Hand-over from Tuesday's visit: wrist section for a humanoid arm

The customer is a robotics start-up. It is building its first humanoid arms for pilot users, who will have them strike, catch and hand things over beside people. It needs the last part of the arm: a forearm, a three-axis powered wrist, a plain paddle hand, and the drives for all three axes. They expect about 20 a year, and want the first ones with users soon.

**Motion**
- Bend 90° from straight in any direction: 34.7 N m peak and 5.2 N m continuous with the wrist straight, 1,179°/s. Tell them what torque is left at full bend.
- Turn the hand through 670°: 25 N m peak, 2.9 N m continuous, 1,634°/s.
- Peaks last 0.3 s at most.
- Hold 2 kg in the palm in any pose.

**Size and mass**
- 2,215 g for the whole section.
- At most 1.4 kg of that in forearm, wrist and hand, since that part swings near people.
- At most 105 mm wide and 105 mm deep at the wrist when straight, and 850 mm from mounting face to fingertip.

**Fit**
- Mounts on four M4 screws on a 70 mm square. The elbow is fixed straight on these first arms.
- 48 V from the robot's body in two feeds, each with a slow 15 A fuse; CAN bus.

**Behaviour**
- It must know its pose at switch-on without a homing run.
- If power is cut, the loaded hand must sink, not drop.
- Indoors, dry, 10 to 35 °C.

This is a premium product. Performance comes before price, but they will not pay for tooling. Our precision machine shop will build it, with its nylon powder printer and bought-in standard parts. There is no budget for moulds or casting patterns, and two fitters do all the assembly, so everything must go together and be serviced with hand tools.

**Design reasoning**

**1. What the loads are**

The 2 kg sits 105 mm beyond the wrist's upper centre. With the forearm level, it asks 19.6 N × (105 + 45) mm = 2.9 N m of the bend axis, under the 5.2 N m continuous. Strikes set the strength: 34.7 N m in bending and 25 N m in hand rotation.

**2. Where the motors go**

Three geared motors of about 257 g weigh 770 g. In the forearm they would bring the swinging part to about 2.0 kg, against 1.4 kg allowed. They therefore stand in a column behind the fixed elbow, 56 mm apart, and pull by steel ropes. No electric wire or board lies in forearm, wrist or hand.

**3. How to bend 90° with ropes**

On one hinge, a rope that comes straight up the forearm to a point level with the hinge has a lever that falls with the cosine of the bend, to nothing at 90°. I use two hinge centres 90 mm apart, each taking 45°, so 0.71 of the lever remains. The two frames then move like hemispheres rolling on each other.

Something must make the hinges share. Each centre has a hollow gimbal ring with a bevel gear fixed to its fork and two side gears. Crossed 1.5 mm wires tie each lower side gear to the one above, so the upper gimbal mirrors the lower.

**4. Rope force**

A single rope 39 mm from the middle would carry 34.7 N m / 39 mm = 890 N. Tackles of four falls bring that to 222 N. They also stand 18.5 mm to the side, which lowers it to 201 N without friction; I reckon with 222 N to cover friction in the sheaves. The 1.0 mm stainless rope of fine 19×19 lay breaks at 780 N, 3.5 times as much. The tackles' axles reach 46.1 mm from the middle, so the wrist is 92 mm across.

The price is small sheaves: 11 mm at the rope's middle, only 11 rope diameters. Thicker rope would bend worse on them.

Each bending rope is set to 65 N, which presses the link with 4 × 4 × 65 = 1,040 N. With both motors at peak it is 2 × 4 × 222 = 1,776 N. That load stays in metal:
- Gimbal rings: 42CrMo4, hardened and tempered, with 6 mm trunnions and 0.8 mm root radii, because each swing bends them to and fro.
- Forks, link plates, link webs and both frames: 7075. The pulley blocks pull on the same frames that the forks push on.

**5. Turning the hand through a bending wrist**

Ropes led past the hinge centres would change length with each bend. A shaft with two universal joints, centred on the hinge centres, does not care. Its middle piece has both forks in one plane, so the joints' speed ripples cancel.

The reduction comes after the joints. A sun of 20 teeth in a ring of 68 gives 1 + 68/20 = 4.4, so the shaft carries 25 / 4.4 = 5.7 N m. With the full 25 N m, the 3 mm pins would press their bushes with 25 N m / 11.8 mm / 9 mm² = 235 MPa, even when straight.

Below the wrist, mitre gears lead to a 42 mm drum. Its two 1.2 mm ropes differ by 25 N m / (4.4 × 21 mm) = 271 N at peak. Set to 140 N, the tight one reaches 275 N against 1,190 N breaking load, and the other keeps 5 N, both without friction. Losses of over 3% beyond the drum slacken the latter, so the setting must be worked out with them.

**6. What the motors give**

All three are the same: 0.13 N m, 1.1 N m peak, 10,000 rpm, with a 3.7:1 gearhead and a 25 mm rope drum. Efficiencies are assumed.

| | Ratio | Continuous | Peak | Speed |
|---|---|---|---|---|
| Bend, straight | 46.2 | 0.13 × 46.2 × 0.87 = 5.2 N m | 44 N m available | 1,299°/s on the axes, 1,174°/s between them at worst |
| Hand | 27.4 | 0.13 × 27.4 × 0.83 = 2.96 N m | 25 N m | 2,190°/s |

Bending peaks are limited to 34.7 N m to spare the ropes. At 10,000 rpm, bending between the axes falls about 5°/s short of 1,179°/s, so the controller lets its motors run up to 10,050 rpm: 1,174 × 1.005 = 1,180°/s. The hand's peak has no reserve.

**7. A light forearm that ropes try to crush**

At peak the ropes press about 2 × 222 + 280 = 720 N along the forearm. It is a PA12 box with crossed 3.4 mm front ribs, a 1.4 mm back skin with its own ribs, and closed ducts for the hand's ropes. Two metal bars spread the elbow screws' pull on the nylon. By calculation the box buckles at 2.7 times the peak load; its creep under the standing 4 × 65 + 280 = 540 N is to be tested.

**8. Paddle joint**

Four 4 mm dowels on a 17.5 mm radius take 25 N m / 17.5 mm / 4 = 357 N each, about 25 MPa on the nylon, which yields near 45 MPa. That holds, for single peaks (repeated ones need a trial), only if all four bear, so paddle and hand flange are drilled and reamed together and stay a pair.

**9. Electrics**

One driver board per motor stands on the front of the motor tube. Multi-turn encoders keep the pose without power. A relay on each board shorts its motor when power fails, so the hand sinks against the motor's drag. One board has its own feed for hand rotation; the two bending boards share the other. The CAN bus runs from board to board.

**Making, at 20 a year**

- Forearm, skirt, cap, paddle: nylon powder printing. No tooling, and hollows and ducts cost nothing, but powder needs ways out.
- Frames, cheeks, link, cradles, yokes, brackets: milled 7075, with bearing seats and dowel holes placed in one set-up or jig.
- Sheaves, pulleys, rope drums: turned 7075, with seat and groove in one chucking so that they run true.
- Bevel gears: turned, toothed on the mill, hardened. Sun and planets are hobbed, the ring gear is slotted tooth by tooth.
- Joint shafts: turned, forks milled, case-hardened, eyes ground.
- Motor tube: sawn 6061 box, 90 × 60 × 2 mm, milled to a truss whose openings admit the rope-setting tools.
- Bought: gear motors, ball, needle and crossed-roller bearings, PTFE-lined bushes, bronze washers, dowels, screws, thread-cutting inserts, ropes with swaged ends, power inlet.

**Assembly and service**

1. Screw the tube to the shoulder flange. Build each drum with its far bearing on the bench, fix it to its motor, and put it in from the back.
2. Turn the four M4 inserts into the forearm. Fit elbow plate and guide pulleys to it, screw it to the tube, then fit and connect the boards.
3. Stand the shaft line in the base frame. Lower the link with both gimbals over it, with the crossed wires set to 100 N.
4. Add yaw bracket and pinion, distal frame, planetary gear, output bearing and hand flange, then the pulley blocks.
5. Screw the wrist to the forearm. The drum for hand rotation goes in through the back hatch.
6. Reeve the ropes from the wrist down and clamp their plain tails on the drums. A 3 mm bar turns one half of each drum against the other to set the tension, and a hexagon key locks it.
7. Fit skirt, cap and paddle. Worn bending ropes are replaced by steps 6 and 7 alone; for a rope of the hand's rotation, its drum also comes out through the back hatch.

**Check against the brief**

The model that follows has neither the stronger sheave bearings nor the second limit on hand rotation asked for below. These, the risk assessment, the ropes' life, the clamp for hand assembly and the question of mass must be settled before its release, the bearings and the ropes first.

- Bend 90° any way: met. Each hinge takes 45°, with metal stops at 46° on the axes.
- Bending torque, straight: peak missed, continuous to be tested. The continuous torque is just reached, with an assumed efficiency and no reserve. At peak, motors and ropes suffice, but the sheave bearings are overloaded (see below). At full bend 0.71 remains: 24.5 N m peak, 3.7 N m continuous.
- Hand rotation 670°: met, as 335° each way unwinds 4.1 of a rope's 5.5 turns on the drum, but limited in software only. Past 450° a rope could be torn at its end, so a stop or a second, independent limit must be added.
- Hand torque: reached by calculation, but without reserve and with an assumed efficiency, so to be tested. Speeds: to be tested under load; between the axes, bending is missed by about 5°/s at the motors' rated speed, and just reached if they hold 10,050 rpm.
- 2 kg in any pose: to be tested. At full bend a load centred at the palm asks about 3.2 N m with the hand's own weight, of 3.7 N m; one that stands off the palm asks more.
- 2,215 g: missed. The estimate is about 2.6 kg with ropes; 2.6 − 1.2 = 1.4 kg of it lies in the drives, more than half of that in the motors. Question to the buyer: is 2.6 kg acceptable, with the swinging part inside its own limit? If not, 0.4 kg has to be found, first in the drives.
- Swinging part under 1.4 kg: estimated at 1.2 kg, to be weighed.
- 105 mm wide and deep: met, 92 mm each way. 850 mm long: met, 729 mm.
- Mounting: met, four 4.5 mm holes on a 70 mm square. 48 V and CAN: met, with 2.8 A and 5.6 A continuous on the two 15 A feeds. Fuses at peak current: to be tested.
- Pose at switch-on: met, as the encoders count turns without power; new ropes need a new zero. Sinking without power: to be tested.
- Striking and catching beside people: not shown. A blow can load the wrist beyond the motors' torque, and its bend can trap fingers. Shock loads, guards and safe speeds must be settled in a risk assessment before pilot use.
- 10 to 35 °C: to be tested. Nylon grows more than steel, so rope tension drifts; set it at working temperature.
- Hand tools only: missed in part. Ropes are set with a bar and hexagon keys. The forearm's inserts cut their own thread and are turned in with a screw and a nut, as hot ones would need an iron; their hold in the nylon needs a trial. Bearings, bushes and pins still need a bench press. A hand-screwed clamp with guide sleeves must replace it; its force and its sleeves have to be worked out and tried.
- Price: not costed.

Weak spots: rope life on 11 mm sheaves is unknown, so ropes are wearing parts. One that breaks drops the loaded hand, so the controller counts bends and refuses to start at a third of the lowest number at which ropes break on a rig. That number is still to be found, before any arm goes to users. The crossed wires, with up to 990 N on 19 mm drums, must run on the rig too. A sheave bearing sees 2 × 222 = 444 N at peak, above the 400 N it is taken to bear; as the friction in that is a guess, one that bears at least 444 × 1.1 = 488 N must replace it. This may widen the pulley blocks, for which each side has (105 − 92) / 2 = 6.5 mm, and needs a test before delivery. The wrist has no seals: indoors and dry it needs none against water, but dust in its open bearings needs a trial.

design.py (build123d, millimetres) builds the pieces and their assembly, and ends with product, the parts list, where each made piece names the folder of its shop programs. Its other words: bodies: what moves as one, the first standing still; joins: how the copies of a body hold; joints: a tree, each at 0 in the pose drawn; stops: copies that meet at the end of a range; loops: pins that close a linkage; couples: gears, screws, belts and cables; cables: drawn only; order: each copy with the way it comes from, and how far; show: about six seconds of the product at work; stands: false if it is held, hung or bolted down; mounted: what a wall, door or bench holds; part_of: the larger machine; carries: the load of its use; yearly: how many are made in a year; spec: the ratings, loads, sizes and flows of such a product; drives: what moves each axis; tools: tool points with their payload; harnesses: wires and cables with their ends, holds and runs, cut to length; tolerances: datums, sizes and fits that matter, by piece. Part 1 of 4:

FILE: design.py
"""Forearm, three-axis rolling wrist and paddle hand of a cable-driven humanoid arm, with its three remote drives.

Two gimbals, one rolling diameter apart, are joined by a straight centre link. Bevel gears and crossed wires make the upper
gimbal mirror the lower, so that the two frames move like hemispheres rolling on each other: each hinge takes half of a bend.
Four tackles of four falls bend the wrist; a shaft with two universal joints and a planetary gear turns the hand.
The bending ropes are set to 65 N and the hand's to 140 N; rated torque makes 30 N between the two of a pair, peak torque 201 N (270 N in hand rotation). Every screw in metal gets thread locker.
"""
import math
from functools import cache

from build123d import *


# ---- Axes. Heights are measured from the lower rolling centre, those of the hand's side from the upper one.
SPAN = 90
BEND, STOP = 90, 46  # the controller bends the wrist this far in any direction; each hinge meets its stop a degree later
YAW = 335
QUARTERS = (0, 90, 180, 270)
SET_OUT, SET_SIDE = 39, 18.5  # a tackle's axle: out from the middle, and left of its face's middle
FALLS = 4
ROPE_D, YAW_ROPE_D, WIRE_D = 1, 1.2, 1.5  # stainless: bending ropes of fine 19x19 lay, breaking load 780 N; the hand's ropes 7x19, 1190 N
BALL_D, WIRE_BALL_D = 3.2, 4.5  # swaged ends
LEAD_IN = 0.3
CLEAR = {2: 2.2, 2.5: 2.7, 3: 3.4, 4: 4.5}  # ISO 273 clearance holes
SINK = 2.24  # ISO 10642 head, in diameters
RELIEF_W = {3: 1.1, 5: 1.6}  # thread reliefs
INSERT_D, INSERT_L = 6, 8  # M4 inserts, which cut their own 6.5 mm thread in a 6 mm hole

# ---- Forearm
HEAD_W, HEAD_R = 86, 3.5
DECK_Z, LEDGE_Z, COVE_Z, TAPER_Z = -21, -29, -33, -36
ELBOW_Z, ELBOW_W, ELBOW_D = -212, 55, 43  # elbow flange
ELBOW_BOLT_X, ELBOW_BOLT_Y, NUT_BAR, SOLE_T = 22, 15, (8, 40, 6), 9  # four M4 clamp the sole under two bars: 1300 N each at peak torque, 13 MPa on the nylon
ELBOW_DOWEL, ELBOW_DOWEL_X, ELBOW_WINDOW = (5, 12), 20.5, (16, 16, 5)  # two dowels carry the hand's torque
SOLE, SOLE_X, SOLE_TOP, HAUNCH = (60, 46), 16, -195, [(-180, 2.4), (-140, 1.6)]  # the foot and its solid sides; height and thickness of the walls above them
WALL, EDGE_T, EDGE_R, RIB, RIB_DEPTH, RIB_ROUND, LEDGE_ROUND = 1.6, 3.6, 3, 3.4, 11, 1.2, 2
SKIN, BACK_SKIN, BACK_Y, BACK_EDGE_T, BACK_RIB, BACK_RIB_DEPTH = 1, 1.4, (31.5, 20.5), 2.4, 1.2, 6  # two ribbed skins close the walls into a box, which buckles at 2.7 times the peak load
RIB_TOP_Y, RIB_FOOT_Y = 31.5, 16.5
BAY_Z = (-31, -99, -158, -208.5)  # where the crossed ribs meet the walls
POCKET_R, PANEL_SINK = 1.5, 2
POST_X, POST_TOP, POST_R, POST_BLEND, POST_BACK, POST_STEP, POST_ROOM = 9.2, 8, 4, 1, 31.5, 31, 0.7
ARCH_R = 11.7  # closes the guide pulley's groove, so that a slack rope stays in it
DECK_WELL_D, DECK_BOSS_D, DECK_CORE_X, DECK_CORE = 44.6, 10, 35.5, (9, 42, 5.5)
HATCH_D, HATCH_RIM, DUCT_WALL, DUCT_Z = 46.5, 2.5, 1.3, -83  # round the yaw drum and along its ropes
ROPE_WAY_D = 4
POWDER_D, POWDER_HOLES = 8, [(5, 4), (-5, 4)]

# ---- Skirt and cap
CAP_W, CAP_R, CAP_TOP_W, CAP_TOP_R, CAP_WALL, SEAM = 92, 22, 80, 29, 1.3, 0.5
SKIRT_Z, ROOF_Z, SEAM_Z, COLLAR_Z, CAP_Z = -5, 12.5, 19.5, 28, 45
SKIRT_ROOM, SKIRT_ROOM_R = 77, 14
COLLAR_D, COLLAR_ROOM = 67, 0.5
CAP_BOLT_R, CAP_BOSS_D, CAP_SEAT_Z = 30, 8, 32.5
CROWN = [(SEAM_Z, 88.6, 20.3), (21.5, 87.6, 21), (COLLAR_Z, 74, 33)]  # height, width, corner: hangs the skirt on its collar and locates the cap
CROWN_HOLLOW = [(ROOF_Z, 89.4, 20.7), (17, 89.4, 20.7), (19, 85.8, 19), (20.8, 85.4, 20), (26.6, 73, 33)]

# ---- Paddle: height above the hand flange, width, palm y, back y, edge radius
PADDLE_ROWS = [(0, 48, -32, 31, 12), (10, 50, -33, 30, 10), (22, 57, -30, 27, 8), (35, 64, -23, 25, 6), (50, 69, -13, 24, 5), (66, 72, -2, 24, 4), (82, 73, 8, 26, 4),
               (98, 73, 17.5, 30, 4), (112, 73, 26.5, 36.5, 4), (126, 73, 34.5, 43.5, 4), (140, 72, 39, 48, 4), (151, 68, 39, 48, 4), (158, 60, 36, 45.5, 4), (163, 49, 32.5, 41, 3.5), (165, 38, 32.5, 37.5, 2)]
FOOT_D, FOOT_DROP, FOOT_RISE = 74, 2.4, 1
FOOT_GAP, FOOT_SIDE_GAP = 1.2, 1  # under and round the turning foot
WINDOW_W, WINDOW_Z, WINDOW_R = 24, (10, 40), (2, 6)
SIDE_POCKET = [(-25, 10), (24, 10), (20, 45), (22, 93), (-15, 36), (-22, 22)]
SIDE_POCKET_X = 15
BACK_POCKET = [(-15, 36), (22, 93), (44, 114), (44, 36)]
CORE_X, CORE_SKIN, CORE_ROWS = [(-10.5, 10.5), (15.5, 31), (-31, -15.5)], 2.4, slice(6, 12)  # the blade is cored from its three pockets
HEEL_CORE_Y, HEEL_CORE = 26, (28, 5, 7.5)  # and its root from below
PERF_DEPTH, PADDLE_SCREW_SINK, DRIVER_WAY_D, WASHER = 10, 2.6, 3.2, (3.2, 7, 0.5)  # ISO 7089 washer
PERF_D, PERF_X, PERF_Z, PERF_LEAN = 4, (-24, -8, 8, 24), (50, 73, 96, 119), 33

# ---- Bearings
PIVOT_BUSH = (6, 8, 4, 12, 1)  # PTFE-lined: bore, outside, width, flange, its width; bears 2500 N, gets 1120 at peak torque
FORK_WASHER = (6.1, 10, 1)  # sintered bronze: a fork's pivot screw pulls on its cheek through it, so that both cheeks share a side load
SWIVEL_BUSH, PLANET_BUSH = (3, 4.5, 3), (4, 5.5, 4)  # PTFE-lined; 56 and 30 MPa at peak torque
JOINT_BUSH = (4, 5.5, 3)  # PTFE-lined, on the cross pins; the cross dowels run in swivel bushes: 76 MPa at peak torque, and 0.8 MPa m/s at rated torque and full speed
SHAFT_BEARING = (8, 16, 4)  # 618/8, open: bears 590 N, gets 520
SHAFT_NEEDLES, PILOT_NEEDLES = (8, 12, 8), (6, 10, 8)  # HK0808 and HK0608
SHEAVE_BEARING = (4, 9, 2.5)  # 618/4 with a full complement of balls: bears 400 N, gets 160 at rated torque but 444 at peak, with friction
PULLEY_BEARING = (5, 13, 4)  # 695: bears 430 N, gets 290
DRUM_BEARING = (8, 16, 5)  # 688
OUTPUT_BEARING = (40, 51, 5)  # slim crossed roller bearing: bears 2500 N, gets 1160 with peak torque at the paddle's tip
NIP = 0.2  # each of its rings stands this far out of its seat, so that the screws clamp it
PILOT_PLAY, TIGHT, SNUG, BUSH_PLAY, NEEDLE_PLAY = 0.04, 0.01, 0.006, 0.02, 0.005  # on the diameter: spigots, seats (N7), journals (k5), and shafts in bushes (f7) and needles (h5)

# ---- Gimbals and centre link
PIVOT_SHIM, END_PLAY, RING_PLAY, SCREW_PLAY = 0.5, 0.05, 0.04, 0.15  # play: in general, at a ring's shoulders, and under its screws
RING_R, RING_FLAT, RING_BORE_R, RING_H, RING_FLARE = 13.8, 12.5, 10.6, 10, 1  # the bore clears the shafts' forks also when the ropes' pull shifts the ring
TRUNNION_ROOT = 0.8  # radius, for the quench and because each swing in pitch bends a trunnion to and fro
PIVOT_HEAD_D, PIVOT_HEAD_H, PIVOT_FLANGE_D, PIVOT_FLANGE_H, PIVOT_THREAD = 5.6, 1.6, 9, 0.8, 4.5
SLOT_W, SLOT_DEPTH = 1, 0.7
PLATE_Y = RING_FLAT + PIVOT_BUSH[2] + PIVOT_SHIM + PIVOT_BUSH[4]
PLATE_T, PLATE_W, PLATE_END_R, PLATE_EDGE = 3, 26, 10.5, 0.6
PLATE_WINDOW = (12, 50, 4)
PLATE_RELIEFS = [(1, 10.4, 6.1), (1.4, 2.5, 7.5)]  # depth, reach past the pivot, and the boss left: room for the side gears' backs and for the wires' balls
WEB_X, WEB_T, WEB_L, WEB_PITCH = 10, 4, 56, 17
WEB_SCREW_D = 2.5  # the hand's torque twists the link and pries at these screws
WEB_ARCH_W, WEB_ARCH_Z, WEB_SLOT = 25, 16.5, (15, 25, 4)
BEVEL_M, BEVEL_Z, BEVEL_FACE, BEVEL_BACKLASH = 1.5, 18, 4, 0.06  # stub-tooth mitre gears
BEVEL_ADDENDUM, BEVEL_DEDENDUM = 0.75, 1
BEVEL_WEB_Y, BEVEL_BACK_Y, BEVEL_HUB_R, BEVEL_CORE_R = RING_FLAT + PIVOT_BUSH[4], 14.8, 10, 7.9  # from the cones' apex
SIDE_SECTOR, SIDE_RELIEF_Y, SIDE_BACK, FIXED_GAP, FIXED_RELIEF_Y = 62, 14.3, 18.8, 40, 15.6  # the teeth stop short of the shafts
WIRE_R, STUD_Y, BALL_Y = 9.5, (15.4, 17.2), (15.6, 17)  # the two crossed wires lie side by side on a side gear's drum
STUD_AT, STUD_START, STUD_LUG = 124, 0.9, [(0, 0), (8.7, 0), (12.3, 7), (12.3, 10), (5, 10)]  # a wire leaves the drum for its stud after 68 degrees, through a slotted lug
STUD_D, STUD_SWAGE, STUD_L, WIRE_NUT, NUT_ROOM = 3.2, 8, 14, (3, 0.5, 5.5, 1.5), 3.6  # ISO 4035 M3
BALL_AT, BALL_WALL, BALL_WALL_R = 62, (36, 48), 11.5  # the other wire's ball lies in a pocket behind a slotted wall
GEAR_BOLTS, GEAR_DOWELS, FIXED_BOLT_R, DRUM_BOLT_R = (0, 180, 270), (225, 315), 8.1, 8.6
FLOOR_Z = 22.5  # the cheeks stand this far behind a rolling centre
CHEEK_W, CHEEK_FOOT_X, CHEEK_FOOT_H, CHEEK_BOLT_X, CHEEK_BOLT_Y = 16, 25, 9, 22, 4
CHEEK_T, CHEEK_STEM_H, CHEEK_FILLET, CHEEK_SINK_D = 4, 6.5, 2, FORK_WASHER[1] + 0.2  # each swing in pitch bends a cheek to and fro, so its foot runs out in a fillet; the pivot screw's washer is sunk
BROW_W, BROW_H, BROW_X = 6, 5, 29.5  # pitch stop on a cheek, for the arch of the link's web
WING_Y, WING_Z, WING_H = 22.5, -7.4, 3  # stops for the link plates' edges, when roll and pitch add up
ANVIL_D, ANVIL_H, ANVIL_BAY_R = 18, 1.7, 7.5  # roll stop on each frame's floor: a link plate's round end comes to lie in a conical bay, with 1250 N on 9 mm2 at peak torque

# ---- Pulley blocks
SHEAVE_D, PULLEY_D = 11, 20  # at the rope's middle
SHEAVE_LIP, PULLEY_LIP, GROOVE_R, GROOVE_FLARE, KEEPER_GAP = 0.5, 1.2, 0.55, 25, 0.3
SHEAVE_W, SHEAVE_PITCH = SHEAVE_BEARING[2], 2.7
IDLER_Y = 2 * SHEAVE_PITCH / 3  # the last sheave and its idler lie this far outside the swivel axis, about which the four falls then balance
IDLER_X, IDLER_BOSS_R = 14.5, 5.5  # from the tackle's axle
PULLEY_X, PULLEY_OUT = 24, 40.2
PULLEY_BUSH_D, PULLEY_BUSH_L, PULLEY_FLANGE_D, PULLEY_FLANGE_T, PULLEY_BOSS_D, PULLEY_BOSS_H = 10, 4, 17.6, 1, 7, 0.5
CRADLE_W, CRADLE_TOP, CRADLE_TIP, CRADLE_BELLY, CRADLE_END, CRADLE_LONG_END = 9, 4, 2.3, 7.1, 13.8, 23.4
CRADLE_POCKET, IDLER_POCKET, CRADLE_CORNER, CRADLE_NOSE, KEEPER_W = 11.2, 20.9, 1.3, 4.2, 5
YOKE_W, YOKE_GAP, YOKE_T = 12.4, 9.2, 11.6
YOKE_BRIDGE = (11.9, 13.9)
YOKE_NOTCH_W, YOKE_NOTCH_X, YOKE_NOTCH_R, ROPE_HOLE = 5.6, 2.8, 0.8, 1.5
ANCHOR_X = round(SHEAVE_D / 2 * YOKE_BRIDGE[1] / SPAN, 2)  # the dead end's pull goes through the yoke's axle
AXLE_HEAD_D, AXLE_HEAD_H, AXLE_DIMPLE, AXLE_STEP_D = 8, 1.2, 3, 4
LUG_T, LUG_R, LONG_LUG_R, LUG_GAP, PIN_D, PIN_L, ROPE_BORE = 3, 3.6, 5, 0.1, 3, 6, 4.8
PIN_SEAT, YOKE_PLAY = PIN_D - 0.02, 0.1
PAD_T, BRACKET_T, BRACKET_BOLTS = 3.5, 5, (-11.5, 21.5)
HANGER_T, HANGER_BOLTS = 3, (-11.5, 11.5)

# ---- Hand rotation
NECK_D, NECK_Z, SHAFT_COLLAR_D, DOWEL_D = 6, 19.5, 9, 2  # the shafts are necked where the gimbals' gears pass
DRIVE_HEX, HEX_PLAY, HEX_CORNER, HEX_FILLET = 6.35, 0.02, 0.4, 0.5  # under pinion and sun
SUN_SLIDE, SLIDE_PLAY = 1.2, 0.01  # the ropes' pull draws the frames together, most in a bend: the sun's shaft then slides up through its ball bearing (g6) and its gear
SHAFT_BEARING_Z, SHAFT_BOSS_D, SHAFT_KEEPER_X = 24, 18.6, 11  # from a rolling centre; two screws' flanges keep the lower bearing in
JOINT_D, JOINT_GAP, JOINT_THROAT, JOINT_CORNER, JOINT_CONE, JOINT_TIP = 16, 8.8, 8.2, 3, (6, 10.8), (0.8, 7.1)  # the universal joints' forks are cut on the shafts; they bend 51 degrees
CROSS_PIN_D, CROSS_PIN_L, CROSS_DOWEL_D, CROSS_DOWEL_L, CROSS_H, EAR_WALL = 5, 15.4, 3, 16, 7, 1
BASE_D, BASE_T, BASE_WALL, BASE_BOLT = 58, 2.5, 1.8, (-26.5, -27.5)
BASE_RIM_D, DISTAL_RIM_D = 62, 72  # a rim round each frame's dish ties its four pads together
BASE_WINDOW_D, BASE_WINDOWS = 15, [(x, y) for x in (8.7, -8.7) for y in (16.5, -16.5)]
MITRE_Z, PINION_HUB_R, THRUST_WASHER = -75, 6, (8.1, 14, 1)  # the mitre gears under the input shaft
YAW_BRACKET_T, YAW_BRACKET_X, YAW_BRACKET_BAR, YAW_BRACKET_FOOT, YAW_BOSS_R, NEEDLE_FLOOR = 15, 18, 2.4, 3, 6.5, 1
YAW_DRUM_D, YAW_DRUM_Y, YAW_HUB_R, YAW_HUB_Y, YAW_WEB, YAW_WINDOW_D, YAW_SPIGOT_D = 42, (8, 30.5), 10.7, 31, 1.5, 7.5, 13
AXLE_HEX, AXLE_HEX_L, AXLE_PILOT = 9, 3, 6
GUARD_GAP, GUARD_WALL, GUARD_Y, GUARD_FLOOR, GUARD_SLOT = 1, 0.8, (5.5, 34.7), 1.2, (-12, -2)  # a cup round the yaw drum: no rope passes between it and the crests
GUARD_WINDOW_D, GUARD_WINDOW_R = 11, 14
DRUM_PITCH, DRUM_WALL, YAW_CREST = 1.3, 1.8, 0.2  # a drum's groove is cut like a thread; the middle of the thicker yaw rope lies this far above its crests
YAW_MIDDLE, YAW_DRUM_TURNS = 19.7, 5.5  # with the palm to the front, both ropes leave the yaw drum here, each after so many turns
GEAR_M, SUN_Z, PLANET_Z, RING_Z, GEAR_BACKLASH = 0.6, 20, 24, 68, 0.05
PLANET_R = GEAR_M * (SUN_Z + PLANET_Z) / 2
PLANETARY = 1 + RING_Z / SUN_Z
SHIM, PLANET_HEAD_D, PLANET_HEAD_H, SUN_HUB_D = 0.3, 7, 0.8, 10
DISTAL_D, DISTAL_WALL, DISTAL_TOP, GEAR_Z, GEAR_W = 67, 2, 25, 28.7, 4
DISTAL_PAD, DISTAL_PAD_T, PAD_CORNER = [(-33.2, -42.4), (-3.5, -42.4), (1, -25), (-22, -16), (-33.2, -35.5)], 5, 3.5
PAD_HOLE, PAD_HOLE_D, CHEEK_RECESS_W = (-21.5, -33.5), 9, 6.2
CASE_D, CASE_ROOM_D, CASE_DOWEL_R, CASE_BOLT_R, CASE_BOLTS, CASE_LOBE_R, CASE_TAP = 54, 42.6, 23.3, 28.2, 8, 3, 6.5  # the distal frame's back holds ring gear and output bearing
CARRIER_D, CARRIER_BOLT_R, CARRIER_BOLT_AT, CARRIER_DOWEL_R, CARRIER_DOWEL_D = 43, 16.8, 35, 11.5, 3
OUTPUT_Z, RETAINER_BORE, RETAINER_T = 34.5, 48, 2.5
FLANGE_D, FLANGE_TOP, FLANGE_HUB_D, FLANGE_BOLTS = 43, 45.5, 13.5, [(x, y) for x in (8, -8) for y in (2.4, -13)]  # each screw lies under a hole of the palm
PADDLE_DOWEL_D, PADDLE_DOWEL_R, DOWEL_L = 4, 17.5, 8  # they carry the hand's torque

# ---- Remote drives, which the whole arm carries near its shoulder
GEARHEAD = 3.7
MOTOR_Z = {"yaw": -248, "pitch": -304, "roll": -360}
MOTOR_D, GEARHEAD_D, GEARHEAD_L, MOTOR_L, MOTOR_PILOT_D, MOTOR_BOLT_R, MOTOR_TAP = 46, 42, 22, 50, 28, 17.5, 7
MOTOR_SHAFT_D, MOTOR_SHAFT_L, MOTOR_FLAT = 8, 20, 3.2
LEAD_X, LEAD_Y, LEAD_Z, LEAD_TIE = 24, 40, 8, 26  # where the leads leave a motor
DRUM_D, DRUM_HUB_D, DRUM_WAIST_D, DRUM_SPIGOT_D, DRUM_CORE = 25, 16, 12, 10, (5, 48)
TENSION_BORE, TENSION_CUP_D, TENSION_WEB = DRUM_SPIGOT_D + 0.02, 20.5, 2.5
CLAMP_L, CLAMP_SLIT, CLAMP_SCREW_Y, CLAMP_SEAT_X, CLAMP_SINK_D = 7, 1, 7.5, 3.5, 6  # a tension drum's split collar: holds 8 N m, gets 3.4
TOMMY_D, TOMMY_DEPTH, TOMMY_AT = 3.1, 4, (-120, -60, 0, 60, 120)  # for the 3 mm bar that turns it
DRUM_EDGE, BEND_BAND, YAW_BAND, BEND_TURNS, YAW_TURNS = 34, 14, 25, 7, 11  # the grooved bands' lengths, and a rope's turns on them with the wrist straight
TAIL_COLLAR_D, TAIL_FLATS, TAIL_L, TAIL_GROOVE = 21, 19, 7, (1.2, 0.7)  # a rope's plain tail is squeezed into a groove by a screw's head
KEEPER_D, KEEPER_END_D, KEEPER_R = 6, 3, 16.3  # a rod along each drum keeps slack turns in their grooves
FRAME_W, FRAME_D, FRAME_T, END_T, SHOULDER_Z = 60, 90, 2, 5, -426
FRAME_BAND, FRAME_POST, FRAME_BRACE, FRAME_CORNER, FRAME_WINDOW, KEY_HOLE = 10, 5.5, 2.6, 2.1, (40, 17, 6), 3.6
FRAME_LUG_T, FRAME_LUG_H, FRAME_LUG_W, FRAME_BOLT_H, FRAME_BOLT_X = 5, 8.5, 20, 5, 6.5
FRAME_SKIM, FRAME_SEAT_H, FRAME_SEAT_R = 0.3, 9, 3.2  # both ends of the tube are milled inside to fit the lugs
SHOULDER_W, SHOULDER_T, SHOULDER_EAR, SHOULDER_BOLTS = 80, 3, 20, [(x, y) for x in (35, -35) for y in (35, -35)]
BOARD_W, BOARD_H, BOARD_T, BOARD_HOLES, STANDOFF_L, STANDOFF_STUD = 88, 54, 1.6, [(x, y) for x in (24, -24) for y in (23, -23)], 6, 4
INLET_Z, INLET_FLANGE, INLET_BOLTS, INLET_PLAY, INLET_TIGHT = -402, (53, 12.5, 0.8), [(23.52, 0), (-23.52, 0)], 0.25, 0.02  # combination D-sub 9W4, shell size B of IEC 60807
INLET_FRONT, INLET_REAR, INLET_SHEET, SCREW_LOCK = (38.9, 9.2, 5.9), (40.4, 10.7, 4.2), 0.4, (3, 5.5, 5)
POWER_PINS, POWER_PIN, SIGNAL_PINS, SIGNAL_PIN = [(x, 0) for x in (-15.77, -8.92, 8.92, 15.77)], (3.6, 4.4, 11.5), [(1.37 * k, 1.42 * (-1) ** k) for k in range(-2, 3)], (1, 1.4, 8)  # pin, cup, the cup's end
HEIGHT = SHOULDER_T - SHOULDER_Z  # of the lower rolling centre above the floor

ON_FLOOR = (Align.CENTER, Align.CENTER, Align.MIN)
HANGING = (Align.CENTER, Align.CENTER, Align.MAX)
X, Y, Z = Vector(1, 0, 0), Vector(0, 1, 0), Vector(0, 0, 1)
FLIP = Rot(180, 0, 0)
PULLEY_FLOOR = PULLEY_BEARING[2] / 2 + PULLEY_BOSS_H + PULLEY_FLANGE_T  # behind the pulley's middle
LUG_X, LONG_LUG_X = CRADLE_END + LUG_GAP, CRADLE_LONG_END + LUG_GAP + PIVOT_BUSH[4]
BASE_Z, PAD_Z = -FLOOR_Z - BASE_T, DECK_Z + PAD_T
POST_RELIEF = (PLATE_Y + PLATE_T + POST_ROOM) / math.cos(math.radians(STOP))  # the posts lean back from here, clear of the link plates
OUTPUT_TOP = OUTPUT_Z + OUTPUT_BEARING[2]
CHEEK_HEAD_R = (SPAN / 2 - WEB_ARCH_Z) * math.cos(math.radians(STOP)) - (WEB_X + WEB_T / 2) * math.sin(math.radians(STOP))


def polar(r, angle):
    return r * math.cos(math.radians(angle)), r * math.sin(math.radians(angle))


def circle_of(r, count, first=0):
    return [polar(r, first + 360 * k / count) for k in range(count)]


def corners(x0, y0, x1, y1):
    return [(x0, y0), (x1, y0), (x1, y1), (x0, y1)]


def both_sides(half):
    return [*half, *[(-x, y) for x, y in half[::-1]]]


def outline(points, radius=0):
    """A flat face through the points, with its corners rounded."""
    turning = sum(a[0] * b[1] - a[1] * b[0] for a, b in zip(points, [*points[1:], points[0]]))
    with BuildSketch(mode=Mode.PRIVATE) as sketch:
        Polygon(*(points if turning > 0 else points[::-1]), align=None)
        if radius:
            fillet(sketch.vertices(), radius)
    return sketch.sketch


def front(y):
    """The plane at y that is seen from the front: x across, z up; it extrudes toward -y."""
    return Plane.XZ.offset(-y)


def half_section(points):
    """The (radius, z) outline of a round piece."""
    return Plane.XZ * outline(points)


def facing(origin, way, x_dir=None):
    """A place whose z points that way."""
    return Plane(origin, x_dir=x_dir or (Y * way.X if way.X else X), z_dir=way).location


def drum_grooves(drive, side):
    """Anchor and take-off of a rope along its motor drum's z, which points to the front; side -1 is the motor's."""
    if drive == "yaw":  # the two ropes share one groove, half a turn apart
        return -DRUM_EDGE * (side < 0), (YAW_TURNS + (side > 0) / 2) * DRUM_PITCH - DRUM_EDGE
    anchor = side * (DRUM_EDGE - BEND_BAND)
    return anchor, anchor + side * BEND_TURNS * DRUM_PITCH


def rope_foot(quarter):
    """Where a bending rope meets its drum."""
    top, drive = (Rot(0, 0, quarter) * Pos(PULLEY_X, -PULLEY_OUT)).position, "pitch" if quarter % 180 else "roll"
    return Vector(math.copysign(DRUM_D / 2, top.X), -drum_grooves(drive, -math.copysign(1, top.Y))[1], MOTOR_Z[drive])


def guide_place(quarter):
    """A guide pulley leans about its top toward the drum, so that both runs of the rope lie in its plane."""
    foot = (Rot(0, 0, -quarter) * Pos(rope_foot(quarter))).position
    lean = round(math.degrees(math.atan2(PULLEY_OUT + foot.Y, -foot.Z)))
    return Rot(0, 0, quarter) * Pos(PULLEY_X, -PULLEY_OUT) * Rot(lean, 0, 0) * facing((0, 0, -PULLEY_D / 2), -Y)


def rope_run(quarter):
    """Ends of a bending rope's straight run, from its guide pulley down to its drum."""
    return (guide_place(quarter) * Pos(PULLEY_D / 2, 0)).position, rope_foot(quarter)


def yaw_run(side):
    return Vector(side * YAW_DRUM_D / 2, YAW_MIDDLE - side * DRUM_PITCH / 4, MITRE_Z), Vector(side * DRUM_D / 2, -drum_grooves("yaw", -side)[1], MOTOR_Z["yaw"])


def at_height(run, z):
    return run[0] + (run[1] - run[0]) * ((z - run[0].Z) / (run[1].Z - run[0].Z))


# ---------------------------------------------------------------- Printed pieces
def side_x(z):
    """Outer face of the forearm's side walls."""
    return HEAD_W / 2 - (HEAD_W - ELBOW_W) / 2 * (min(z, TAPER_Z) - TAPER_Z) / (ELBOW_Z - TAPER_Z)


def back_y(z):
    return BACK_Y[0] + (BACK_Y[1] - BACK_Y[0]) * (z - COVE_Z) / (BAY_Z[-1] - COVE_Z)


def rib_y(z):
    return RIB_TOP_Y + (RIB_FOOT_Y - RIB_TOP_Y) * (z - COVE_Z) / (BAY_Z[-1] - COVE_Z)


def between_ribs(rib, *triangle, corner=POCKET_R):
    """The pocket inside a triangle of rib middle lines."""
    a, b, c = (Vector(p) for p in triangle)
    sides = [(b - c).length, (c - a).length, (a - b).length]
    middle = (a * sides[0] + b * sides[1] + c * sides[2]) / sum(sides)
    shrink = 1 - rib / 2 / ((b - a).cross(c - a).length / sum(sides))
    return outline([tuple(middle + (p - middle) * shrink)[:2] for p in (a, b, c)], corner)


def corner_post():
    """One of the four posts that carry the guide pulleys."""
    half = HEAD_W / 2
    with BuildPart(mode=Mode.PRIVATE) as post:
        with BuildSketch(front(-POST_BACK)) as face:
            Polygon(*corners(POST_X, DECK_Z, half, POST_TOP), align=None)
            fillet(face.vertices().group_by(Axis.Y)[-1], POST_R)
        extrude(amount=half - POST_BACK)
        fillet(post.faces().sort_by(Axis.Y)[0].edges().sort_by(Axis.Z)[1:], POST_BLEND)
        with BuildSketch(Plane.XY.offset(DECK_Z)):
            RectangleRounded(HEAD_W, HEAD_W, HEAD_R)
        extrude(amount=POST_TOP - DECK_Z, mode=Mode.INTERSECT)
        extrude(Plane.YZ * outline([(-POST_RELIEF, 0), (-POST_RELIEF, POST_TOP + 1), (-POST_RELIEF - (POST_TOP + 1) * math.tan(math.radians(STOP)), POST_TOP + 1)]), half, mode=Mode.SUBTRACT)
        extrude(Plane.XY.offset(DECK_Z) * outline(corners(POST_STEP, -SET_SIDE - LUG_X - LUG_T - 0.4, half, 0)), POST_TOP - DECK_Z, mode=Mode.SUBTRACT)
        with BuildSketch(Plane.YZ):  # the rope's way along the swivel axis
            with Locations((-PULLEY_OUT, 0)):
                Circle(ROPE_WAY_D / 2 - 0.5)
        extrude(amount=PULLEY_X, mode=Mode.SUBTRACT)
    return post.part


def pulley_recess():
    """What is cut for a guide pulley, about its middle: arch, rope way through the ledge, and the seat of its bush."""
    deck = DECK_Z + PULLEY_D / 2
    with BuildPart(mode=Mode.PRIVATE) as cuts:
        with BuildSketch(Plane.XY.offset(-PULLEY_FLOOR)):
            Circle(ARCH_R)
            add([outline(corners(-ARCH_R, deck, ARCH_R, 0)), outline(corners(ARCH_R - ROPE_WAY_D - 0.5, COVE_Z - 1 + PULLEY_D / 2, ARCH_R, deck))])
        extrude(amount=3 * PULLEY_FLOOR)
        with BuildSketch(Plane.XY.offset(-PULLEY_FLOOR)):  # open toward the next block's bracket
            Circle(ARCH_R)
            add(outline(corners(-ARCH_R, deck + 1, ARCH_R, 0)))
            add(outline(corners(POST_STEP - PULLEY_X, deck + 1, ARCH_R, ARCH_R)), mode=Mode.INTERSECT)
        extrude(amount=-PULLEY_FLOOR)
        Cylinder(PULLEY_BUSH_D / 2 + 0.15, PULLEY_OUT - POST_BACK + 0.5, align=HANGING)
    return cuts.part


def layer(face, side, first, last):
    """Seen from the side: what lies between two depths under the front's crests (side -1) or the back's skin (1)."""
    return Plane.YZ * outline([(side * (face(z) - depth), z) for depth, z in corners(first, BAY_Z[-1], last, LEDGE_Z)])


def between_walls(*walls):
    """Seen from the front: the room between the side walls, whose thickness is given at some heights."""
    return front(0) * outline(both_sides([(side_x(z) - thick, z) for z, thick in walls]))


NODES = [(side_x(z) + 0.4, z) for z in BAY_Z]
CROSSINGS = [a[1] + (b[1] - a[1]) * a[0] / (a[0] + b[0]) for a, b in zip(NODES, NODES[1:])]
FOOT_WALLS = [(z, side_x(z) - SOLE_X) for z in (BAY_Z[-1], SOLE_TOP)]


def edge_walls(thick):
    return between_walls(*FOOT_WALLS, (HAUNCH[0][0], EDGE_T), (TAPER_Z, thick), (DECK_Z, thick))


def rib_pockets(rib):
    """Between the crossed ribs and the middle rib."""
    with BuildSketch(mode=Mode.PRIVATE) as sketch:
        for side in (1, -1):
            for a, b, here, below in zip(NODES, NODES[1:], CROSSINGS, [*CROSSINGS[1:], BAY_Z[-1]]):
                upper, lower = (side * a[0], a[1]), (side * b[0], b[1])
                add([between_ribs(rib, upper, lower, (0, here)), between_ribs(rib, (0, here), lower, (0, below))])
    return front(0) * sketch.sketch


def top_panel(rib, z):
    """Above the first crossing, up to that height."""
    reach = NODES[0][0] * (z - CROSSINGS[0]) / (BAY_Z[0] - CROSSINGS[0])
    return front(0) * between_ribs(rib, (-reach, z), (reach, z), (0, CROSSINGS[0]))


def within(*views):
    """What lies inside all these outlines."""
    with BuildPart(mode=Mode.PRIVATE) as room:
        for view in views:
            extrude(view, HEAD_W, both=True, mode=Mode.ADD if view is views[0] else Mode.INTERSECT)
    return room.part


def channel(face, side, thick):
    """The ropes run in it, between the walls' edges."""
    foot, out = BAY_Z[-1], HEAD_W / 2 + 1
    with BuildSketch(mode=Mode.PRIVATE) as view:
        add(outline([(side * y, z) for y, z in ((HEAD_W / 2, DECK_Z), (HEAD_W / 2, LEDGE_Z), (face(COVE_Z), COVE_Z), (face(foot), foot), (out, foot), (out, DECK_Z))]))
        fillet(view.vertices().filter_by_position(Axis.Y, LEDGE_Z - 1, LEDGE_Z + 1), LEDGE_ROUND)
    return within(Plane.YZ * view.sketch, edge_walls(thick))


def ribbed_panel():
    """The front, before the walls trim it: ribs with rounded crests. The top panel is shallow: the mitre gears lie behind it."""
    with BuildPart(mode=Mode.PRIVATE) as panel:
        add(within(layer(rib_y, -1, 0, RIB_DEPTH + SKIN)))
        for depth, view in ((RIB_DEPTH, rib_pockets(RIB)), (PANEL_SINK, top_panel(RIB, COVE_Z))):
            add(within(layer(rib_y, -1, -1, depth), view), mode=Mode.SUBTRACT)
        crests = max(panel.faces(), key=lambda face: len(face.inner_wires()))
        fillet([edge for mouth in crests.inner_wires() for edge in mouth.edges()], RIB_ROUND)
    return panel.part


def forearm_pockets():
    """The front's open pockets, and the hollow with the back's pockets."""
    edges, walls = edge_walls(EDGE_T), between_walls(*FOOT_WALLS, *HAUNCH, (TAPER_Z, WALL), (LEDGE_Z, WALL + SKIN))
    ends, ribs = (BAY_Z[-1], LEDGE_Z), BACK_SKIN + BACK_RIB_DEPTH
    hollow = Plane.YZ * outline([*[(RIB_DEPTH + SKIN - rib_y(z), z) for z in ends], *[(back_y(z) - ribs, z) for z in ends[::-1]]])
    return [within(layer(rib_y, -1, 0, RIB_DEPTH + SKIN), edges) - ribbed_panel(), within(hollow, walls),
            within(layer(rib_y, -1, PANEL_SINK + WALL, 2 * RIB_DEPTH), edges, top_panel(RIB + 2 * SKIN, BAY_Z[0])),
            *(within(layer(back_y, 1, BACK_SKIN, ribs + 1), walls, view) for view in (rib_pockets(BACK_RIB), top_panel(BACK_RIB, COVE_Z)))]


def rope_way(run, top, bottom, wander, width):
    """A slot along a rope, wider where the rope wanders along its drums. wander: at each end of the run."""
    with BuildPart(mode=Mode.PRIVATE) as way:
        for z in (top, bottom):
            with BuildSketch(Plane(at_height(run, z))):
                SlotCenterToCenter(wander[0] + (wander[1] - wander[0]) * (z - run[0].Z) / (run[1].Z - run[0].Z), width, rotation=90)
        loft()
    return way.part


ELBOW_BOLTS, ELBOW_DOWELS = corners(-ELBOW_BOLT_X, -ELBOW_BOLT_Y, ELBOW_BOLT_X, ELBOW_BOLT_Y), [(ELBOW_DOWEL_X, 0), (-ELBOW_DOWEL_X, 0)]
ELBOW_DOWEL_IN = ELBOW_DOWEL[1] - END_T + 0.3
BASE_BOLTS = [tuple((Rot(0, 0, q) * Pos(BASE_BOLT)).position)[:2] for q in QUARTERS]
YAW_WANDER = [2 * YAW * PLANETARY / 360 * DRUM_PITCH * YAW_DRUM_D / d for d in (YAW_DRUM_D, DRUM_D)]
BEND_WANDER = (0.1, 4 * FALLS * math.hypot(SET_OUT, SET_SIDE) * math.sin(math.radians(STOP)) / (math.pi * DRUM_D) * DRUM_PITCH)


@cache
def make_forearm():
    with BuildPart() as forearm:
        with BuildSketch(Plane.XY.offset(ELBOW_Z)):
            RectangleRounded(ELBOW_W, ELBOW_D, EDGE_R)
        with BuildSketch(Plane.XY.offset(TAPER_Z)) as head:
            RectangleRounded(HEAD_W, HEAD_W, HEAD_R)
        loft()
        extrude(head.sketch, DECK_Z - TAPER_Z)
        with BuildSketch(Plane.XY.offset(ELBOW_Z)):
            RectangleRounded(*SOLE, EDGE_R)
        extrude(amount=HAUNCH[0][0] - ELBOW_Z)
        for room in (channel(rib_y, -1, EDGE_T), channel(back_y, 1, BACK_EDGE_T), *forearm_pockets()):
            add(room, mode=Mode.SUBTRACT)
        with Locations((0, 0, LEDGE_Z)), GridLocations(2 * DECK_CORE_X, 0, 2, 1):
            Box(*DECK_CORE, align=ON_FLOOR, mode=Mode.SUBTRACT)
        with PolarLocations(0, 4):
            add(corner_post())
        with Locations(*[guide_place(q) for q in QUARTERS]):
            add(pulley_recess(), mode=Mode.SUBTRACT)
        hatch = front(0) * Pos(0, MITRE_Z)
        add(within(layer(back_y, 1, 0, BACK_SKIN + BACK_RIB_DEPTH + 1), hatch * Face(Wire.make_circle(HATCH_D / 2 + HATCH_RIM))))
        for side in (1, -1):  # closed ducts, so that the back skin has no slit
            add(rope_way(yaw_run(side), DUCT_Z, ELBOW_Z, YAW_WANDER, ROPE_WAY_D - 1 + 2 * DUCT_WALL))
        extrude(hatch * Face(Wire.make_circle(HATCH_D / 2)), -HEAD_W / 2, mode=Mode.SUBTRACT)  # the yaw drum goes in from the back
        seat, room = BASE_Z - 0.5, BASE_D / 2 + 0.2  # the base frame's dish hangs in the deck
        revolve(half_section([(0, COVE_Z), (DECK_WELL_D / 2, COVE_Z), (DECK_WELL_D / 2, seat), (room, seat), (room, DECK_Z - 0.6), (room + 0.6, DECK_Z), (0, DECK_Z)]), mode=Mode.SUBTRACT)
        Box(2 * CHEEK_FOOT_X + 2, YAW_BRACKET_T + 2, -2 * COVE_Z, mode=Mode.SUBTRACT)
        with Locations(*[(x, y, DECK_Z) for x, y in BASE_BOLTS]):
            Cylinder(DECK_BOSS_D / 2, INSERT_L + 3.5, align=HANGING)
            Cylinder(INSERT_D / 2, INSERT_L + 2, align=HANGING, mode=Mode.SUBTRACT)  # with room for the inserts' chips
        for places, d, depth in ((ELBOW_BOLTS, CLEAR[4], SOLE_T + NUT_BAR[2] + 1), (ELBOW_DOWELS, ELBOW_DOWEL[0], ELBOW_DOWEL_IN), (POWDER_HOLES, POWDER_D, SOLE_T)):
            with Locations(*[(x, y, ELBOW_Z) for x, y in places]):
                Cylinder(d / 2, depth, align=ON_FLOOR, mode=Mode.SUBTRACT)
        with Locations(*[(x, -NUT_BAR[1] / 2 - 0.2, ELBOW_Z + SOLE_T) for x in (ELBOW_BOLT_X, -ELBOW_BOLT_X)]):  # the nut bars slide in from the back
            Box(NUT_BAR[0] + 0.4, SOLE[1], NUT_BAR[2] + 0.4, align=(Align.CENTER, Align.MIN, Align.MIN), mode=Mode.SUBTRACT)
        for q in QUARTERS:
            add(rope_way(rope_run(q), DECK_Z - 1, ELBOW_Z - 1, BEND_WANDER, ROPE_WAY_D - 1), mode=Mode.SUBTRACT)
        for side in (1, -1):
            add(rope_way(yaw_run(side), MITRE_Z - 3, ELBOW_Z - 1, YAW_WANDER, ROPE_WAY_D - 1), mode=Mode.SUBTRACT)
    return forearm.part


CASE_HOLES, PADDLE_DOWELS = circle_of(CASE_BOLT_R, CASE_BOLTS, 180 / CASE_BOLTS), circle_of(PADDLE_DOWEL_R, 4)


def case_outline(room=0):
    """The wall round the output bearing, with a lobe for each screw of its retainer."""
    with BuildSketch(mode=Mode.PRIVATE) as sketch:
        Circle(CASE_D / 2 + room)
        with PolarLocations(CASE_BOLT_R, CASE_BOLTS, 180 / CASE_BOLTS):
            Circle(CASE_LOBE_R + room)
        fillet([v for v in sketch.vertices() if math.isclose(math.hypot(v.X, v.Y), CASE_D / 2 + room) and abs(v.Y) > 0.01], PAD_CORNER - room)
    return sketch.sketch

@cache
def make_skirt():
    """A cover round the distal frame, notched for the four upper pulley blocks."""
    notch = (2 * (LUG_X + LUG_T + 0.4), CAP_W - SKIRT_ROOM + 1)
    with BuildPart() as skirt:
        with BuildSketch(Plane.XY.offset(SKIRT_Z)):
            RectangleRounded(CAP_W, CAP_W, CAP_R)
        extrude(amount=SEAM_Z - SKIRT_Z)
        fillet(skirt.edges().group_by(Axis.Z)[0], 1.5)
        chamfer(skirt.edges().group_by(Axis.Z)[-1], SEAM)
        with BuildSketch(Plane.XY.offset(SKIRT_Z)):
            RectangleRounded(SKIRT_ROOM, SKIRT_ROOM, SKIRT_ROOM_R)
            with PolarLocations(0, 4), Locations((-SET_SIDE, -SET_OUT)):
                Rectangle(*notch)
        extrude(amount=ROOF_Z - SKIRT_Z, mode=Mode.SUBTRACT)
        with BuildSketch(Plane.XY.offset(SKIRT_Z + CAP_WALL)):  # the lobes are cored from above
            RectangleRounded(CAP_W - 2 * CAP_WALL, CAP_W - 2 * CAP_WALL, CAP_R - CAP_WALL)
            RectangleRounded(SKIRT_ROOM + 2 * SKIN, SKIRT_ROOM + 2 * SKIN, SKIRT_ROOM_R + SKIN, mode=Mode.SUBTRACT)
            with PolarLocations(0, 4), Locations((-SET_SIDE, -SET_OUT)):
                Rectangle(notch[0] + 2 * SKIN, notch[1] + 2 * SKIN, mode=Mode.SUBTRACT)
        extrude(amount=ROOF_Z - SKIRT_Z - CAP_WALL, mode=Mode.SUBTRACT)
        for sections, mode in ((CROWN, Mode.ADD), (CROWN_HOLLOW, Mode.SUBTRACT)):
            for z, w, r in sections:
                with BuildSketch(Plane.XY.offset(z)):
                    RectangleRounded(w, w, r)
            loft(ruled=True, mode=mode)
        with Locations((0, 0, DISTAL_TOP)):
            Cylinder(COLLAR_D / 2, COLLAR_Z - DISTAL_TOP, align=ON_FLOOR)
        extrude(case_outline(COLLAR_ROOM), CAP_Z, mode=Mode.SUBTRACT)
        with Locations(*circle_of(CAP_BOLT_R, 4, 45)):
            Hole(CLEAR[2.5] / 2 + 0.1)
    return skirt.part


@cache
def make_cap():
    floor, recess = CAP_Z - FOOT_DROP - FOOT_GAP, FOOT_D / 2 + FOOT_SIDE_GAP
    with BuildPart() as cap:
        with BuildSketch(Plane.XY.offset(SEAM_Z)):
            RectangleRounded(CAP_W, CAP_W, CAP_R)
        with BuildSketch(Plane.XY.offset(CAP_Z)):
            RectangleRounded(CAP_TOP_W, CAP_TOP_W, CAP_TOP_R)
        loft()
        fillet(cap.edges().group_by(Axis.Z)[-1], 1.2)
        part = (floor - CAP_WALL - SEAM_Z) / (CAP_Z - SEAM_Z)
        for z, w, r in ((SEAM_Z, CAP_W, CAP_R), (floor - CAP_WALL, CAP_W + (CAP_TOP_W - CAP_W) * part, CAP_R + (CAP_TOP_R - CAP_R) * part)):
            with BuildSketch(Plane.XY.offset(z)):
                RectangleRounded(w - 2 * CAP_WALL, w - 2 * CAP_WALL, r - CAP_WALL)
        loft(mode=Mode.SUBTRACT)
        with Locations(*[(x, y, COLLAR_Z) for x, y in circle_of(CAP_BOLT_R, 4, 45)]):
            Cylinder(CAP_BOSS_D / 2, floor - COLLAR_Z, align=ON_FLOOR)
        revolve(half_section(corners(0, floor, recess, CAP_Z)), mode=Mode.SUBTRACT)
        extrude(case_outline(COLLAR_ROOM), CAP_Z, mode=Mode.SUBTRACT)
        with BuildSketch(Plane.XY.offset(CAP_SEAT_Z)):  # the screws lie under the paddle's foot
            with PolarLocations(CAP_BOLT_R - 2, 4, 45):
                SlotCenterToCenter(4, 5.2)
        extrude(amount=CAP_Z - CAP_SEAT_Z, mode=Mode.SUBTRACT)
        with Locations(*circle_of(CAP_BOLT_R, 4, 45)):
            Hole(CLEAR[2.5] / 2 + 0.1)
    return cap.part


def palm_y(z):
    a, b = next((a, b) for a, b in zip(PADDLE_ROWS, PADDLE_ROWS[1:]) if b[0] >= z)
    return a[2] + (b[2] - a[2]) * (z - a[0]) / (b[0] - a[0])


@cache
def make_paddle():
    with BuildPart() as paddle:
        for z, width, palm, back, radius in PADDLE_ROWS:
            with BuildSketch(Plane((0, (palm + back) / 2, z))):
                RectangleRounded(width, back - palm, radius)
        loft()
        for side in (1, -1):
            extrude(Plane.YZ.offset(side * SIDE_POCKET_X) * outline(SIDE_POCKET, 2), side * FOOT_D / 2, mode=Mode.SUBTRACT)
        with BuildSketch(Plane.XZ) as window:
            Polygon(*corners(-WINDOW_W / 2, WINDOW_Z[0], WINDOW_W / 2, WINDOW_Z[1]), align=None)
            fillet(window.vertices().group_by(Axis.Y)[0], WINDOW_R[0])
            fillet(window.vertices().group_by(Axis.Y)[-1], WINDOW_R[1])
        extrude(amount=FOOT_D, both=True, mode=Mode.SUBTRACT)
        extrude(Plane.YZ * outline(BACK_POCKET), WINDOW_W / 2 - 0.5, both=True, mode=Mode.SUBTRACT)
        revolve(half_section([(0, -FOOT_DROP), (FOOT_D / 2, -FOOT_DROP), (FOOT_D / 2, 0), (FOOT_D / 2 - 1, FOOT_RISE), (0, FOOT_RISE)]))
        rows = PADDLE_ROWS[CORE_ROWS]
        with BuildSketch(mode=Mode.PRIVATE) as core:
            with BuildLine():
                skins = Spline(*[(palm + CORE_SKIN, z) for z, _, palm, _, _ in rows]), Spline(*[(min(back - CORE_SKIN, palm + PERF_DEPTH), z) for z, _, palm, back, _ in rows])
                for end in (0, 1):
                    Line(skins[0] @ end, skins[1] @ end)
            make_face()
        for first, last in CORE_X:
            extrude(Plane.YZ.offset(first) * core.sketch, last - first, dir=X, mode=Mode.SUBTRACT)
        with BuildSketch(), GridLocations(0, 2 * HEEL_CORE_Y, 1, 2):
            SlotOverall(*HEEL_CORE[:2])
        extrude(amount=HEEL_CORE[2], both=True, mode=Mode.SUBTRACT)
        pilot, seat, roof = FLANGE_D / 2 + 0.15, FLANGE_TOP - CAP_Z, OUTPUT_TOP + RETAINER_T + 2 * FOOT_GAP - CAP_Z
        revolve(half_section([(0, -FOOT_DROP), (pilot + 0.5, -FOOT_DROP), (pilot, 0.5 - FOOT_DROP), (pilot, seat), (0, seat)]), mode=Mode.SUBTRACT)
        revolve(half_section(corners(RETAINER_BORE / 2, -FOOT_DROP, CASE_BOLT_R + CASE_LOBE_R + FOOT_SIDE_GAP, roof)), mode=Mode.SUBTRACT)  # over the retainer's screws
        with Locations(*[(x, y, seat) for x, y in PADDLE_DOWELS]):
            Cylinder(PADDLE_DOWEL_D / 2, DOWEL_L / 2 + 0.3, align=ON_FLOOR, mode=Mode.SUBTRACT)
        with Locations(*circle_of(CAP_BOLT_R, 2)):  # a key reaches the cap's screws through the foot
            Cylinder(DRIVER_WAY_D / 2, 2 * FOOT_DROP, mode=Mode.SUBTRACT)
        with Locations(*[(x, y, WINDOW_Z[0]) for x, y in FLANGE_BOLTS]):
            Cylinder(CLEAR[3] / 2, WINDOW_Z[0], align=HANGING, mode=Mode.SUBTRACT)
            Cylinder(WASHER[1] / 2 + 0.25, 2 * PADDLE_SCREW_SINK, mode=Mode.SUBTRACT)
            Cylinder(DRIVER_WAY_D / 2, PERF_Z[1], align=ON_FLOOR, mode=Mode.SUBTRACT)
        with Locations(*[Pos(x, palm_y(z), z) * Rot(90 - PERF_LEAN, 0, 0) for x in PERF_X for z in PERF_Z]):
            Cylinder(PERF_D / 2, 2 * PERF_DEPTH, mode=Mode.SUBTRACT)
    return paddle.part


# ---------------------------------------------------------------- Gimbals and centre link
PIVOT_SEAT, PLANET_SEAT, SHAFT_SEAT, NEEDLE_SEAT, PILOT_SEAT, PULLEY_SEAT, OUTPUT_SEAT = (
    size[1] - TIGHT for size in (PIVOT_BUSH, PLANET_BUSH, SHAFT_BEARING, SHAFT_NEEDLES, PILOT_NEEDLES, PULLEY_BEARING, OUTPUT_BEARING))
JOURNAL_R, PILOT_R = ((size[0] - NEEDLE_PLAY) / 2 for size in (SHAFT_NEEDLES, PILOT_NEEDLES))
INPUT_JOURNAL_R, PULLEY_JOURNAL_R, DRUM_JOURNAL_R = ((size[0] + SNUG) / 2 for size in (SHAFT_BEARING, PULLEY_BEARING, DRUM_BEARING))
OUTPUT_JOURNAL_R, TRUNNION_R, TRUNNION_END = (OUTPUT_BEARING[0] + TIGHT) / 2, (PIVOT_BUSH[0] - BUSH_PLAY) / 2, PLATE_Y + PLATE_T + SCREW_PLAY
PIVOT_TAP, RING_SHOULDER = PIVOT_THREAD + 1, RING_FLAT - RING_PLAY
TRUNNION_ENDS = {"X": TRUNNION_END + FORK_WASHER[2], "Y": TRUNNION_END}  # in the fork, and in the link
TRUNNION_TIPS = [(way * side, end) for way, end in zip((X, Y), TRUNNION_ENDS.values()) for side in (1, -1)]


def turned(profile):
    with BuildPart() as piece:
        revolve(half_section(profile))
    return piece.part


def drilled(d, depth):
    """What a twist drill takes away, down from the origin."""
    return turned([(0, -depth - 0.3 * d), (d / 2, -depth), (d / 2, 0), (0, 0)])


def tube_profile(bore, outside, z0, z1, edge=LEAD_IN):
    """Half section of a ring whose four edges are chamfered."""
    a, b = bore / 2, outside / 2
    return [(a + edge, z0), (b - edge, z0), (b, z0 + edge), (b, z1 - edge), (b - edge, z1), (a + edge, z1), (a, z1 - edge), (a, z0 + edge)]


def ring_outline():
    with BuildSketch(mode=Mode.PRIVATE) as sketch:
        Circle(RING_R)
        Rectangle(2 * RING_SHOULDER, 2 * RING_SHOULDER, mode=Mode.INTERSECT)
    return sketch.sketch


@cache
def make_gimbal_ring():
    """A hollow cross in one piece with its four trunnions, hardened and tempered: the universal joint swings inside it.."""
    with BuildPart() as ring:
        extrude(ring_outline(), RING_H / 2, both=True)
        for plane, end in zip((Plane.YZ, Plane.XZ), TRUNNION_ENDS.values()):
            with Locations(plane):
                Cylinder(TRUNNION_R, 2 * end)
        rims = [edge for edge in ring.edges().filter_by(GeomType.CIRCLE) if math.isclose(edge.radius, TRUNNION_R)]
        fillet([edge for edge in rims if edge.arc_center.length < PLATE_Y], TRUNNION_ROOT)
        chamfer([edge for edge in ring.edges().filter_by(GeomType.CIRCLE) if edge.arc_center.length > PLATE_Y], LEAD_IN)
        Hole(RING_BORE_R)
        chamfer([edge for edge in ring.edges().filter_by(GeomType.CIRCLE) if math.isclose(edge.radius, RING_BORE_R)], RING_FLARE)
        with Locations(*[facing(way * end, way) for way, end in TRUNNION_TIPS]):
            Hole(1.5, PIVOT_TAP)  # M3
    return ring.part


BEVEL_CONE = BEVEL_M * BEVEL_Z / math.sqrt(2)
BEVEL_TOE = 1 - BEVEL_FACE / BEVEL_CONE


def half_tooth(r, pitch_r, thickness):
    """Half the angle (radians) that a 20 degree involute tooth spans at radius r."""
    inv = lambda a: math.tan(a) - a
    base = pitch_r * math.cos(math.radians(20))
    return thickness / 2 / pitch_r + inv(math.radians(20)) - inv(math.acos(min(1, base / r)))


def bevel_point(height, scale=1):
    """(radius, z) at that height over the pitch cone, whose apex is the origin; scale 1 is the heel."""
    return scale * (BEVEL_CONE + height) / math.sqrt(2), -scale * (BEVEL_CONE - height) / math.sqrt(2)


def bevel_flank(height):
    """Half width of a tooth gap at the heel, at that height over the pitch cone."""
    pitch, r = math.pi * BEVEL_M, BEVEL_CONE + height
    cone = math.pi / 4 + math.atan2(height, BEVEL_CONE)
    base = math.asin(math.cos(math.radians(20)) / math.sqrt(2))

    def involute(angle):  # on a sphere
        roll = math.acos(min(1, math.cos(angle) / math.cos(base)))
        return roll / math.sin(base) - math.atan(math.tan(roll) / math.sin(base))

    half = 0
    for _ in range(4):
        half = (pitch + BEVEL_BACKLASH) / 2 / (BEVEL_M * BEVEL_Z) + involute(math.atan(math.tan(cone) / math.cos(half))) - involute(math.pi / 4)
    return r / math.sqrt(2) * math.tan(half)


BEVEL_ROOT, BEVEL_TIP = -BEVEL_DEDENDUM * BEVEL_M, BEVEL_ADDENDUM * BEVEL_M
BEVEL_HEEL_R = bevel_point(BEVEL_TIP)[0]


def bevel_rim():
    """Half section of the toothed rim, from the web over the tips to its back."""
    toe, heel = bevel_point(BEVEL_TIP, BEVEL_TOE), bevel_point(BEVEL_TIP)
    return [(toe[0] - toe[1] - BEVEL_WEB_Y, -BEVEL_WEB_Y), toe, heel, (heel[0] - BEVEL_BACK_Y - heel[1], -BEVEL_BACK_Y)]


@cache
def bevel_gap():
    heights = [BEVEL_ROOT + (BEVEL_TIP + 0.1 - BEVEL_ROOT) * k / 6 for k in range(7)]
    with BuildPart(mode=Mode.PRIVATE) as gap:
        for scale in (BEVEL_TOE - 0.03, 1.1):
            r, z = bevel_point(0, scale)
            with BuildSketch(Plane((r, 0, z), x_dir=(0, 1, 0), z_dir=(1, 0, -1))):
                with BuildLine():
                    flanks = [Spline(*[(side * scale * bevel_flank(h), scale * h) for h in heights]) for side in (1, -1)]
                    for end in (0, 1):
                        Line(flanks[0] @ end, flanks[1] @ end)
                make_face()
        loft()
    return gap.part


def sector(first, last):
    """A wedge about the origin between two angles, wider than any gear."""
    return outline([(0, 0), *(polar(2 * BEVEL_CONE, first + (last - first) * k / 4) for k in range(5))])


BEVEL_STEP = 360 // BEVEL_Z
SIDE_GAPS = [a for a in range(-180, 180, BEVEL_STEP) if abs(a) < SIDE_SECTOR]
FIXED_GAPS = range(90 + FIXED_GAP, 451 - FIXED_GAP, BEVEL_STEP)
PINION_GAPS, DRUM_GAPS = range(0, 360, BEVEL_STEP), range(BEVEL_STEP // 2, 360, BEVEL_STEP)
WIRE_ROOT, SIDE_RECESS, FIXED_BORE = WIRE_R - WIRE_D / 2, PLATE_RELIEFS[0][2] + 0.3, PIVOT_BUSH[3] / 2 + 0.3
STUD_SEAT, STUD_LUG_Y, SIDE_BLANK_R = STUD_LUG[-1][1], -bevel_point(BEVEL_TIP)[1], math.ceil(math.hypot(*STUD_LUG[-2]))
BALL_POCKET_D, WIRE_SLOT_W, WIRE_SLOT_L, DRILL_POINT = WIRE_BALL_D + 0.1, WIRE_D + 0.1, WIRE_BALL_D + 2, math.radians(70)
SIDE_BLANK = [(PIVOT_SEAT / 2, -BEVEL_WEB_Y - LEAD_IN), (PIVOT_SEAT / 2 + LEAD_IN, -BEVEL_WEB_Y), *bevel_rim()[:-1], (SIDE_BLANK_R, -STUD_LUG_Y), (SIDE_BLANK_R, -SIDE_BACK), (SIDE_RECESS, -SIDE_BACK),
              (SIDE_RECESS, -RING_FLAT - PIVOT_BUSH[2]), (PIVOT_SEAT / 2, -RING_FLAT - PIVOT_BUSH[2])]
FIXED_BLANK = [(FIXED_BORE, -BEVEL_WEB_Y), *bevel_rim(), (BEVEL_HUB_R, -BEVEL_BACK_Y), (BEVEL_HUB_R, -PLATE_Y), (FIXED_BORE + LEAD_IN, -PLATE_Y), (FIXED_BORE, LEAD_IN - PLATE_Y)]
FIXED_BOLTS, FIXED_DOWELS = ([polar(FIXED_BOLT_R, a) for a in angles] for angles in (GEAR_BOLTS, GEAR_DOWELS))


def bevel_gear(blank, gaps):
    with BuildPart(mode=Mode.PRIVATE) as gear:
        revolve(half_section(blank))
        with Locations(*[Rot(0, 0, angle) for angle in gaps]):
            add(bevel_gap(), mode=Mode.SUBTRACT)
    return gear.part


def stud_place(hand, along=0):
    """On the line on which a wire leaves a side gear's drum for its stud; z runs along it."""
    return Rot(0, 0, hand * STUD_AT) * facing((WIRE_R, -hand * along, -STUD_Y[hand < 0]), -Y * hand)


def ball_place(hand):
    return Pos(*polar(WIRE_R, hand * BALL_AT), -BALL_Y[hand > 0])


def by_stud(hand, points, radius=0):
    """A face whose corners are given out from the gear's axis and along its stud."""
    return Rot(0, 0, hand * STUD_AT) * outline([(out, -hand * along) for out, along in points], radius)


def nut_room(hand):
    """The stud's nuts turn in it."""
    return by_stud(hand, corners(WIRE_R - NUT_ROOM, STUD_SEAT, WIRE_R + NUT_ROOM + 1, STUD_SEAT + NUT_ROOM + 1), 0.8)


def wire_drum_outline(hand):
    """A side gear's back: the drum, the stud's lug, and the wall round the ball."""
    with BuildSketch(mode=Mode.PRIVATE) as sketch:
        Circle(BALL_WALL_R)
        add(sector(hand * BALL_WALL[0], hand * 90), mode=Mode.INTERSECT)
        Circle(WIRE_ROOT)
        add(by_stud(hand, STUD_LUG))
    return sketch.sketch


def toothed_outline():
    """A side gear's front: its core and its sector."""
    with BuildSketch(mode=Mode.PRIVATE) as sketch:
        Circle(BEVEL_HEEL_R + 0.1)
        add(sector(-SIDE_SECTOR, SIDE_SECTOR), mode=Mode.INTERSECT)
        Circle(BEVEL_CORE_R)
    return sketch.sketch


def wire_slot(hand):
    """Where the wire passes the ball's wall; z points outward."""
    return Rot(0, 0, hand * BALL_WALL[1]) * facing((WIRE_ROOT, 0, -BALL_Y[hand > 0]), X)


BALL_POCKET_TIP = WIRE_BALL_D / 2 / math.sin(DRILL_POINT)
BALL_POCKET = [(0, BALL_POCKET_TIP), (BALL_POCKET_D / 2, BALL_POCKET_TIP - BALL_POCKET_D / 2 / math.tan(DRILL_POINT)), (BALL_POCKET_D / 2, -WIRE_BALL_D), (0, -WIRE_BALL_D)]
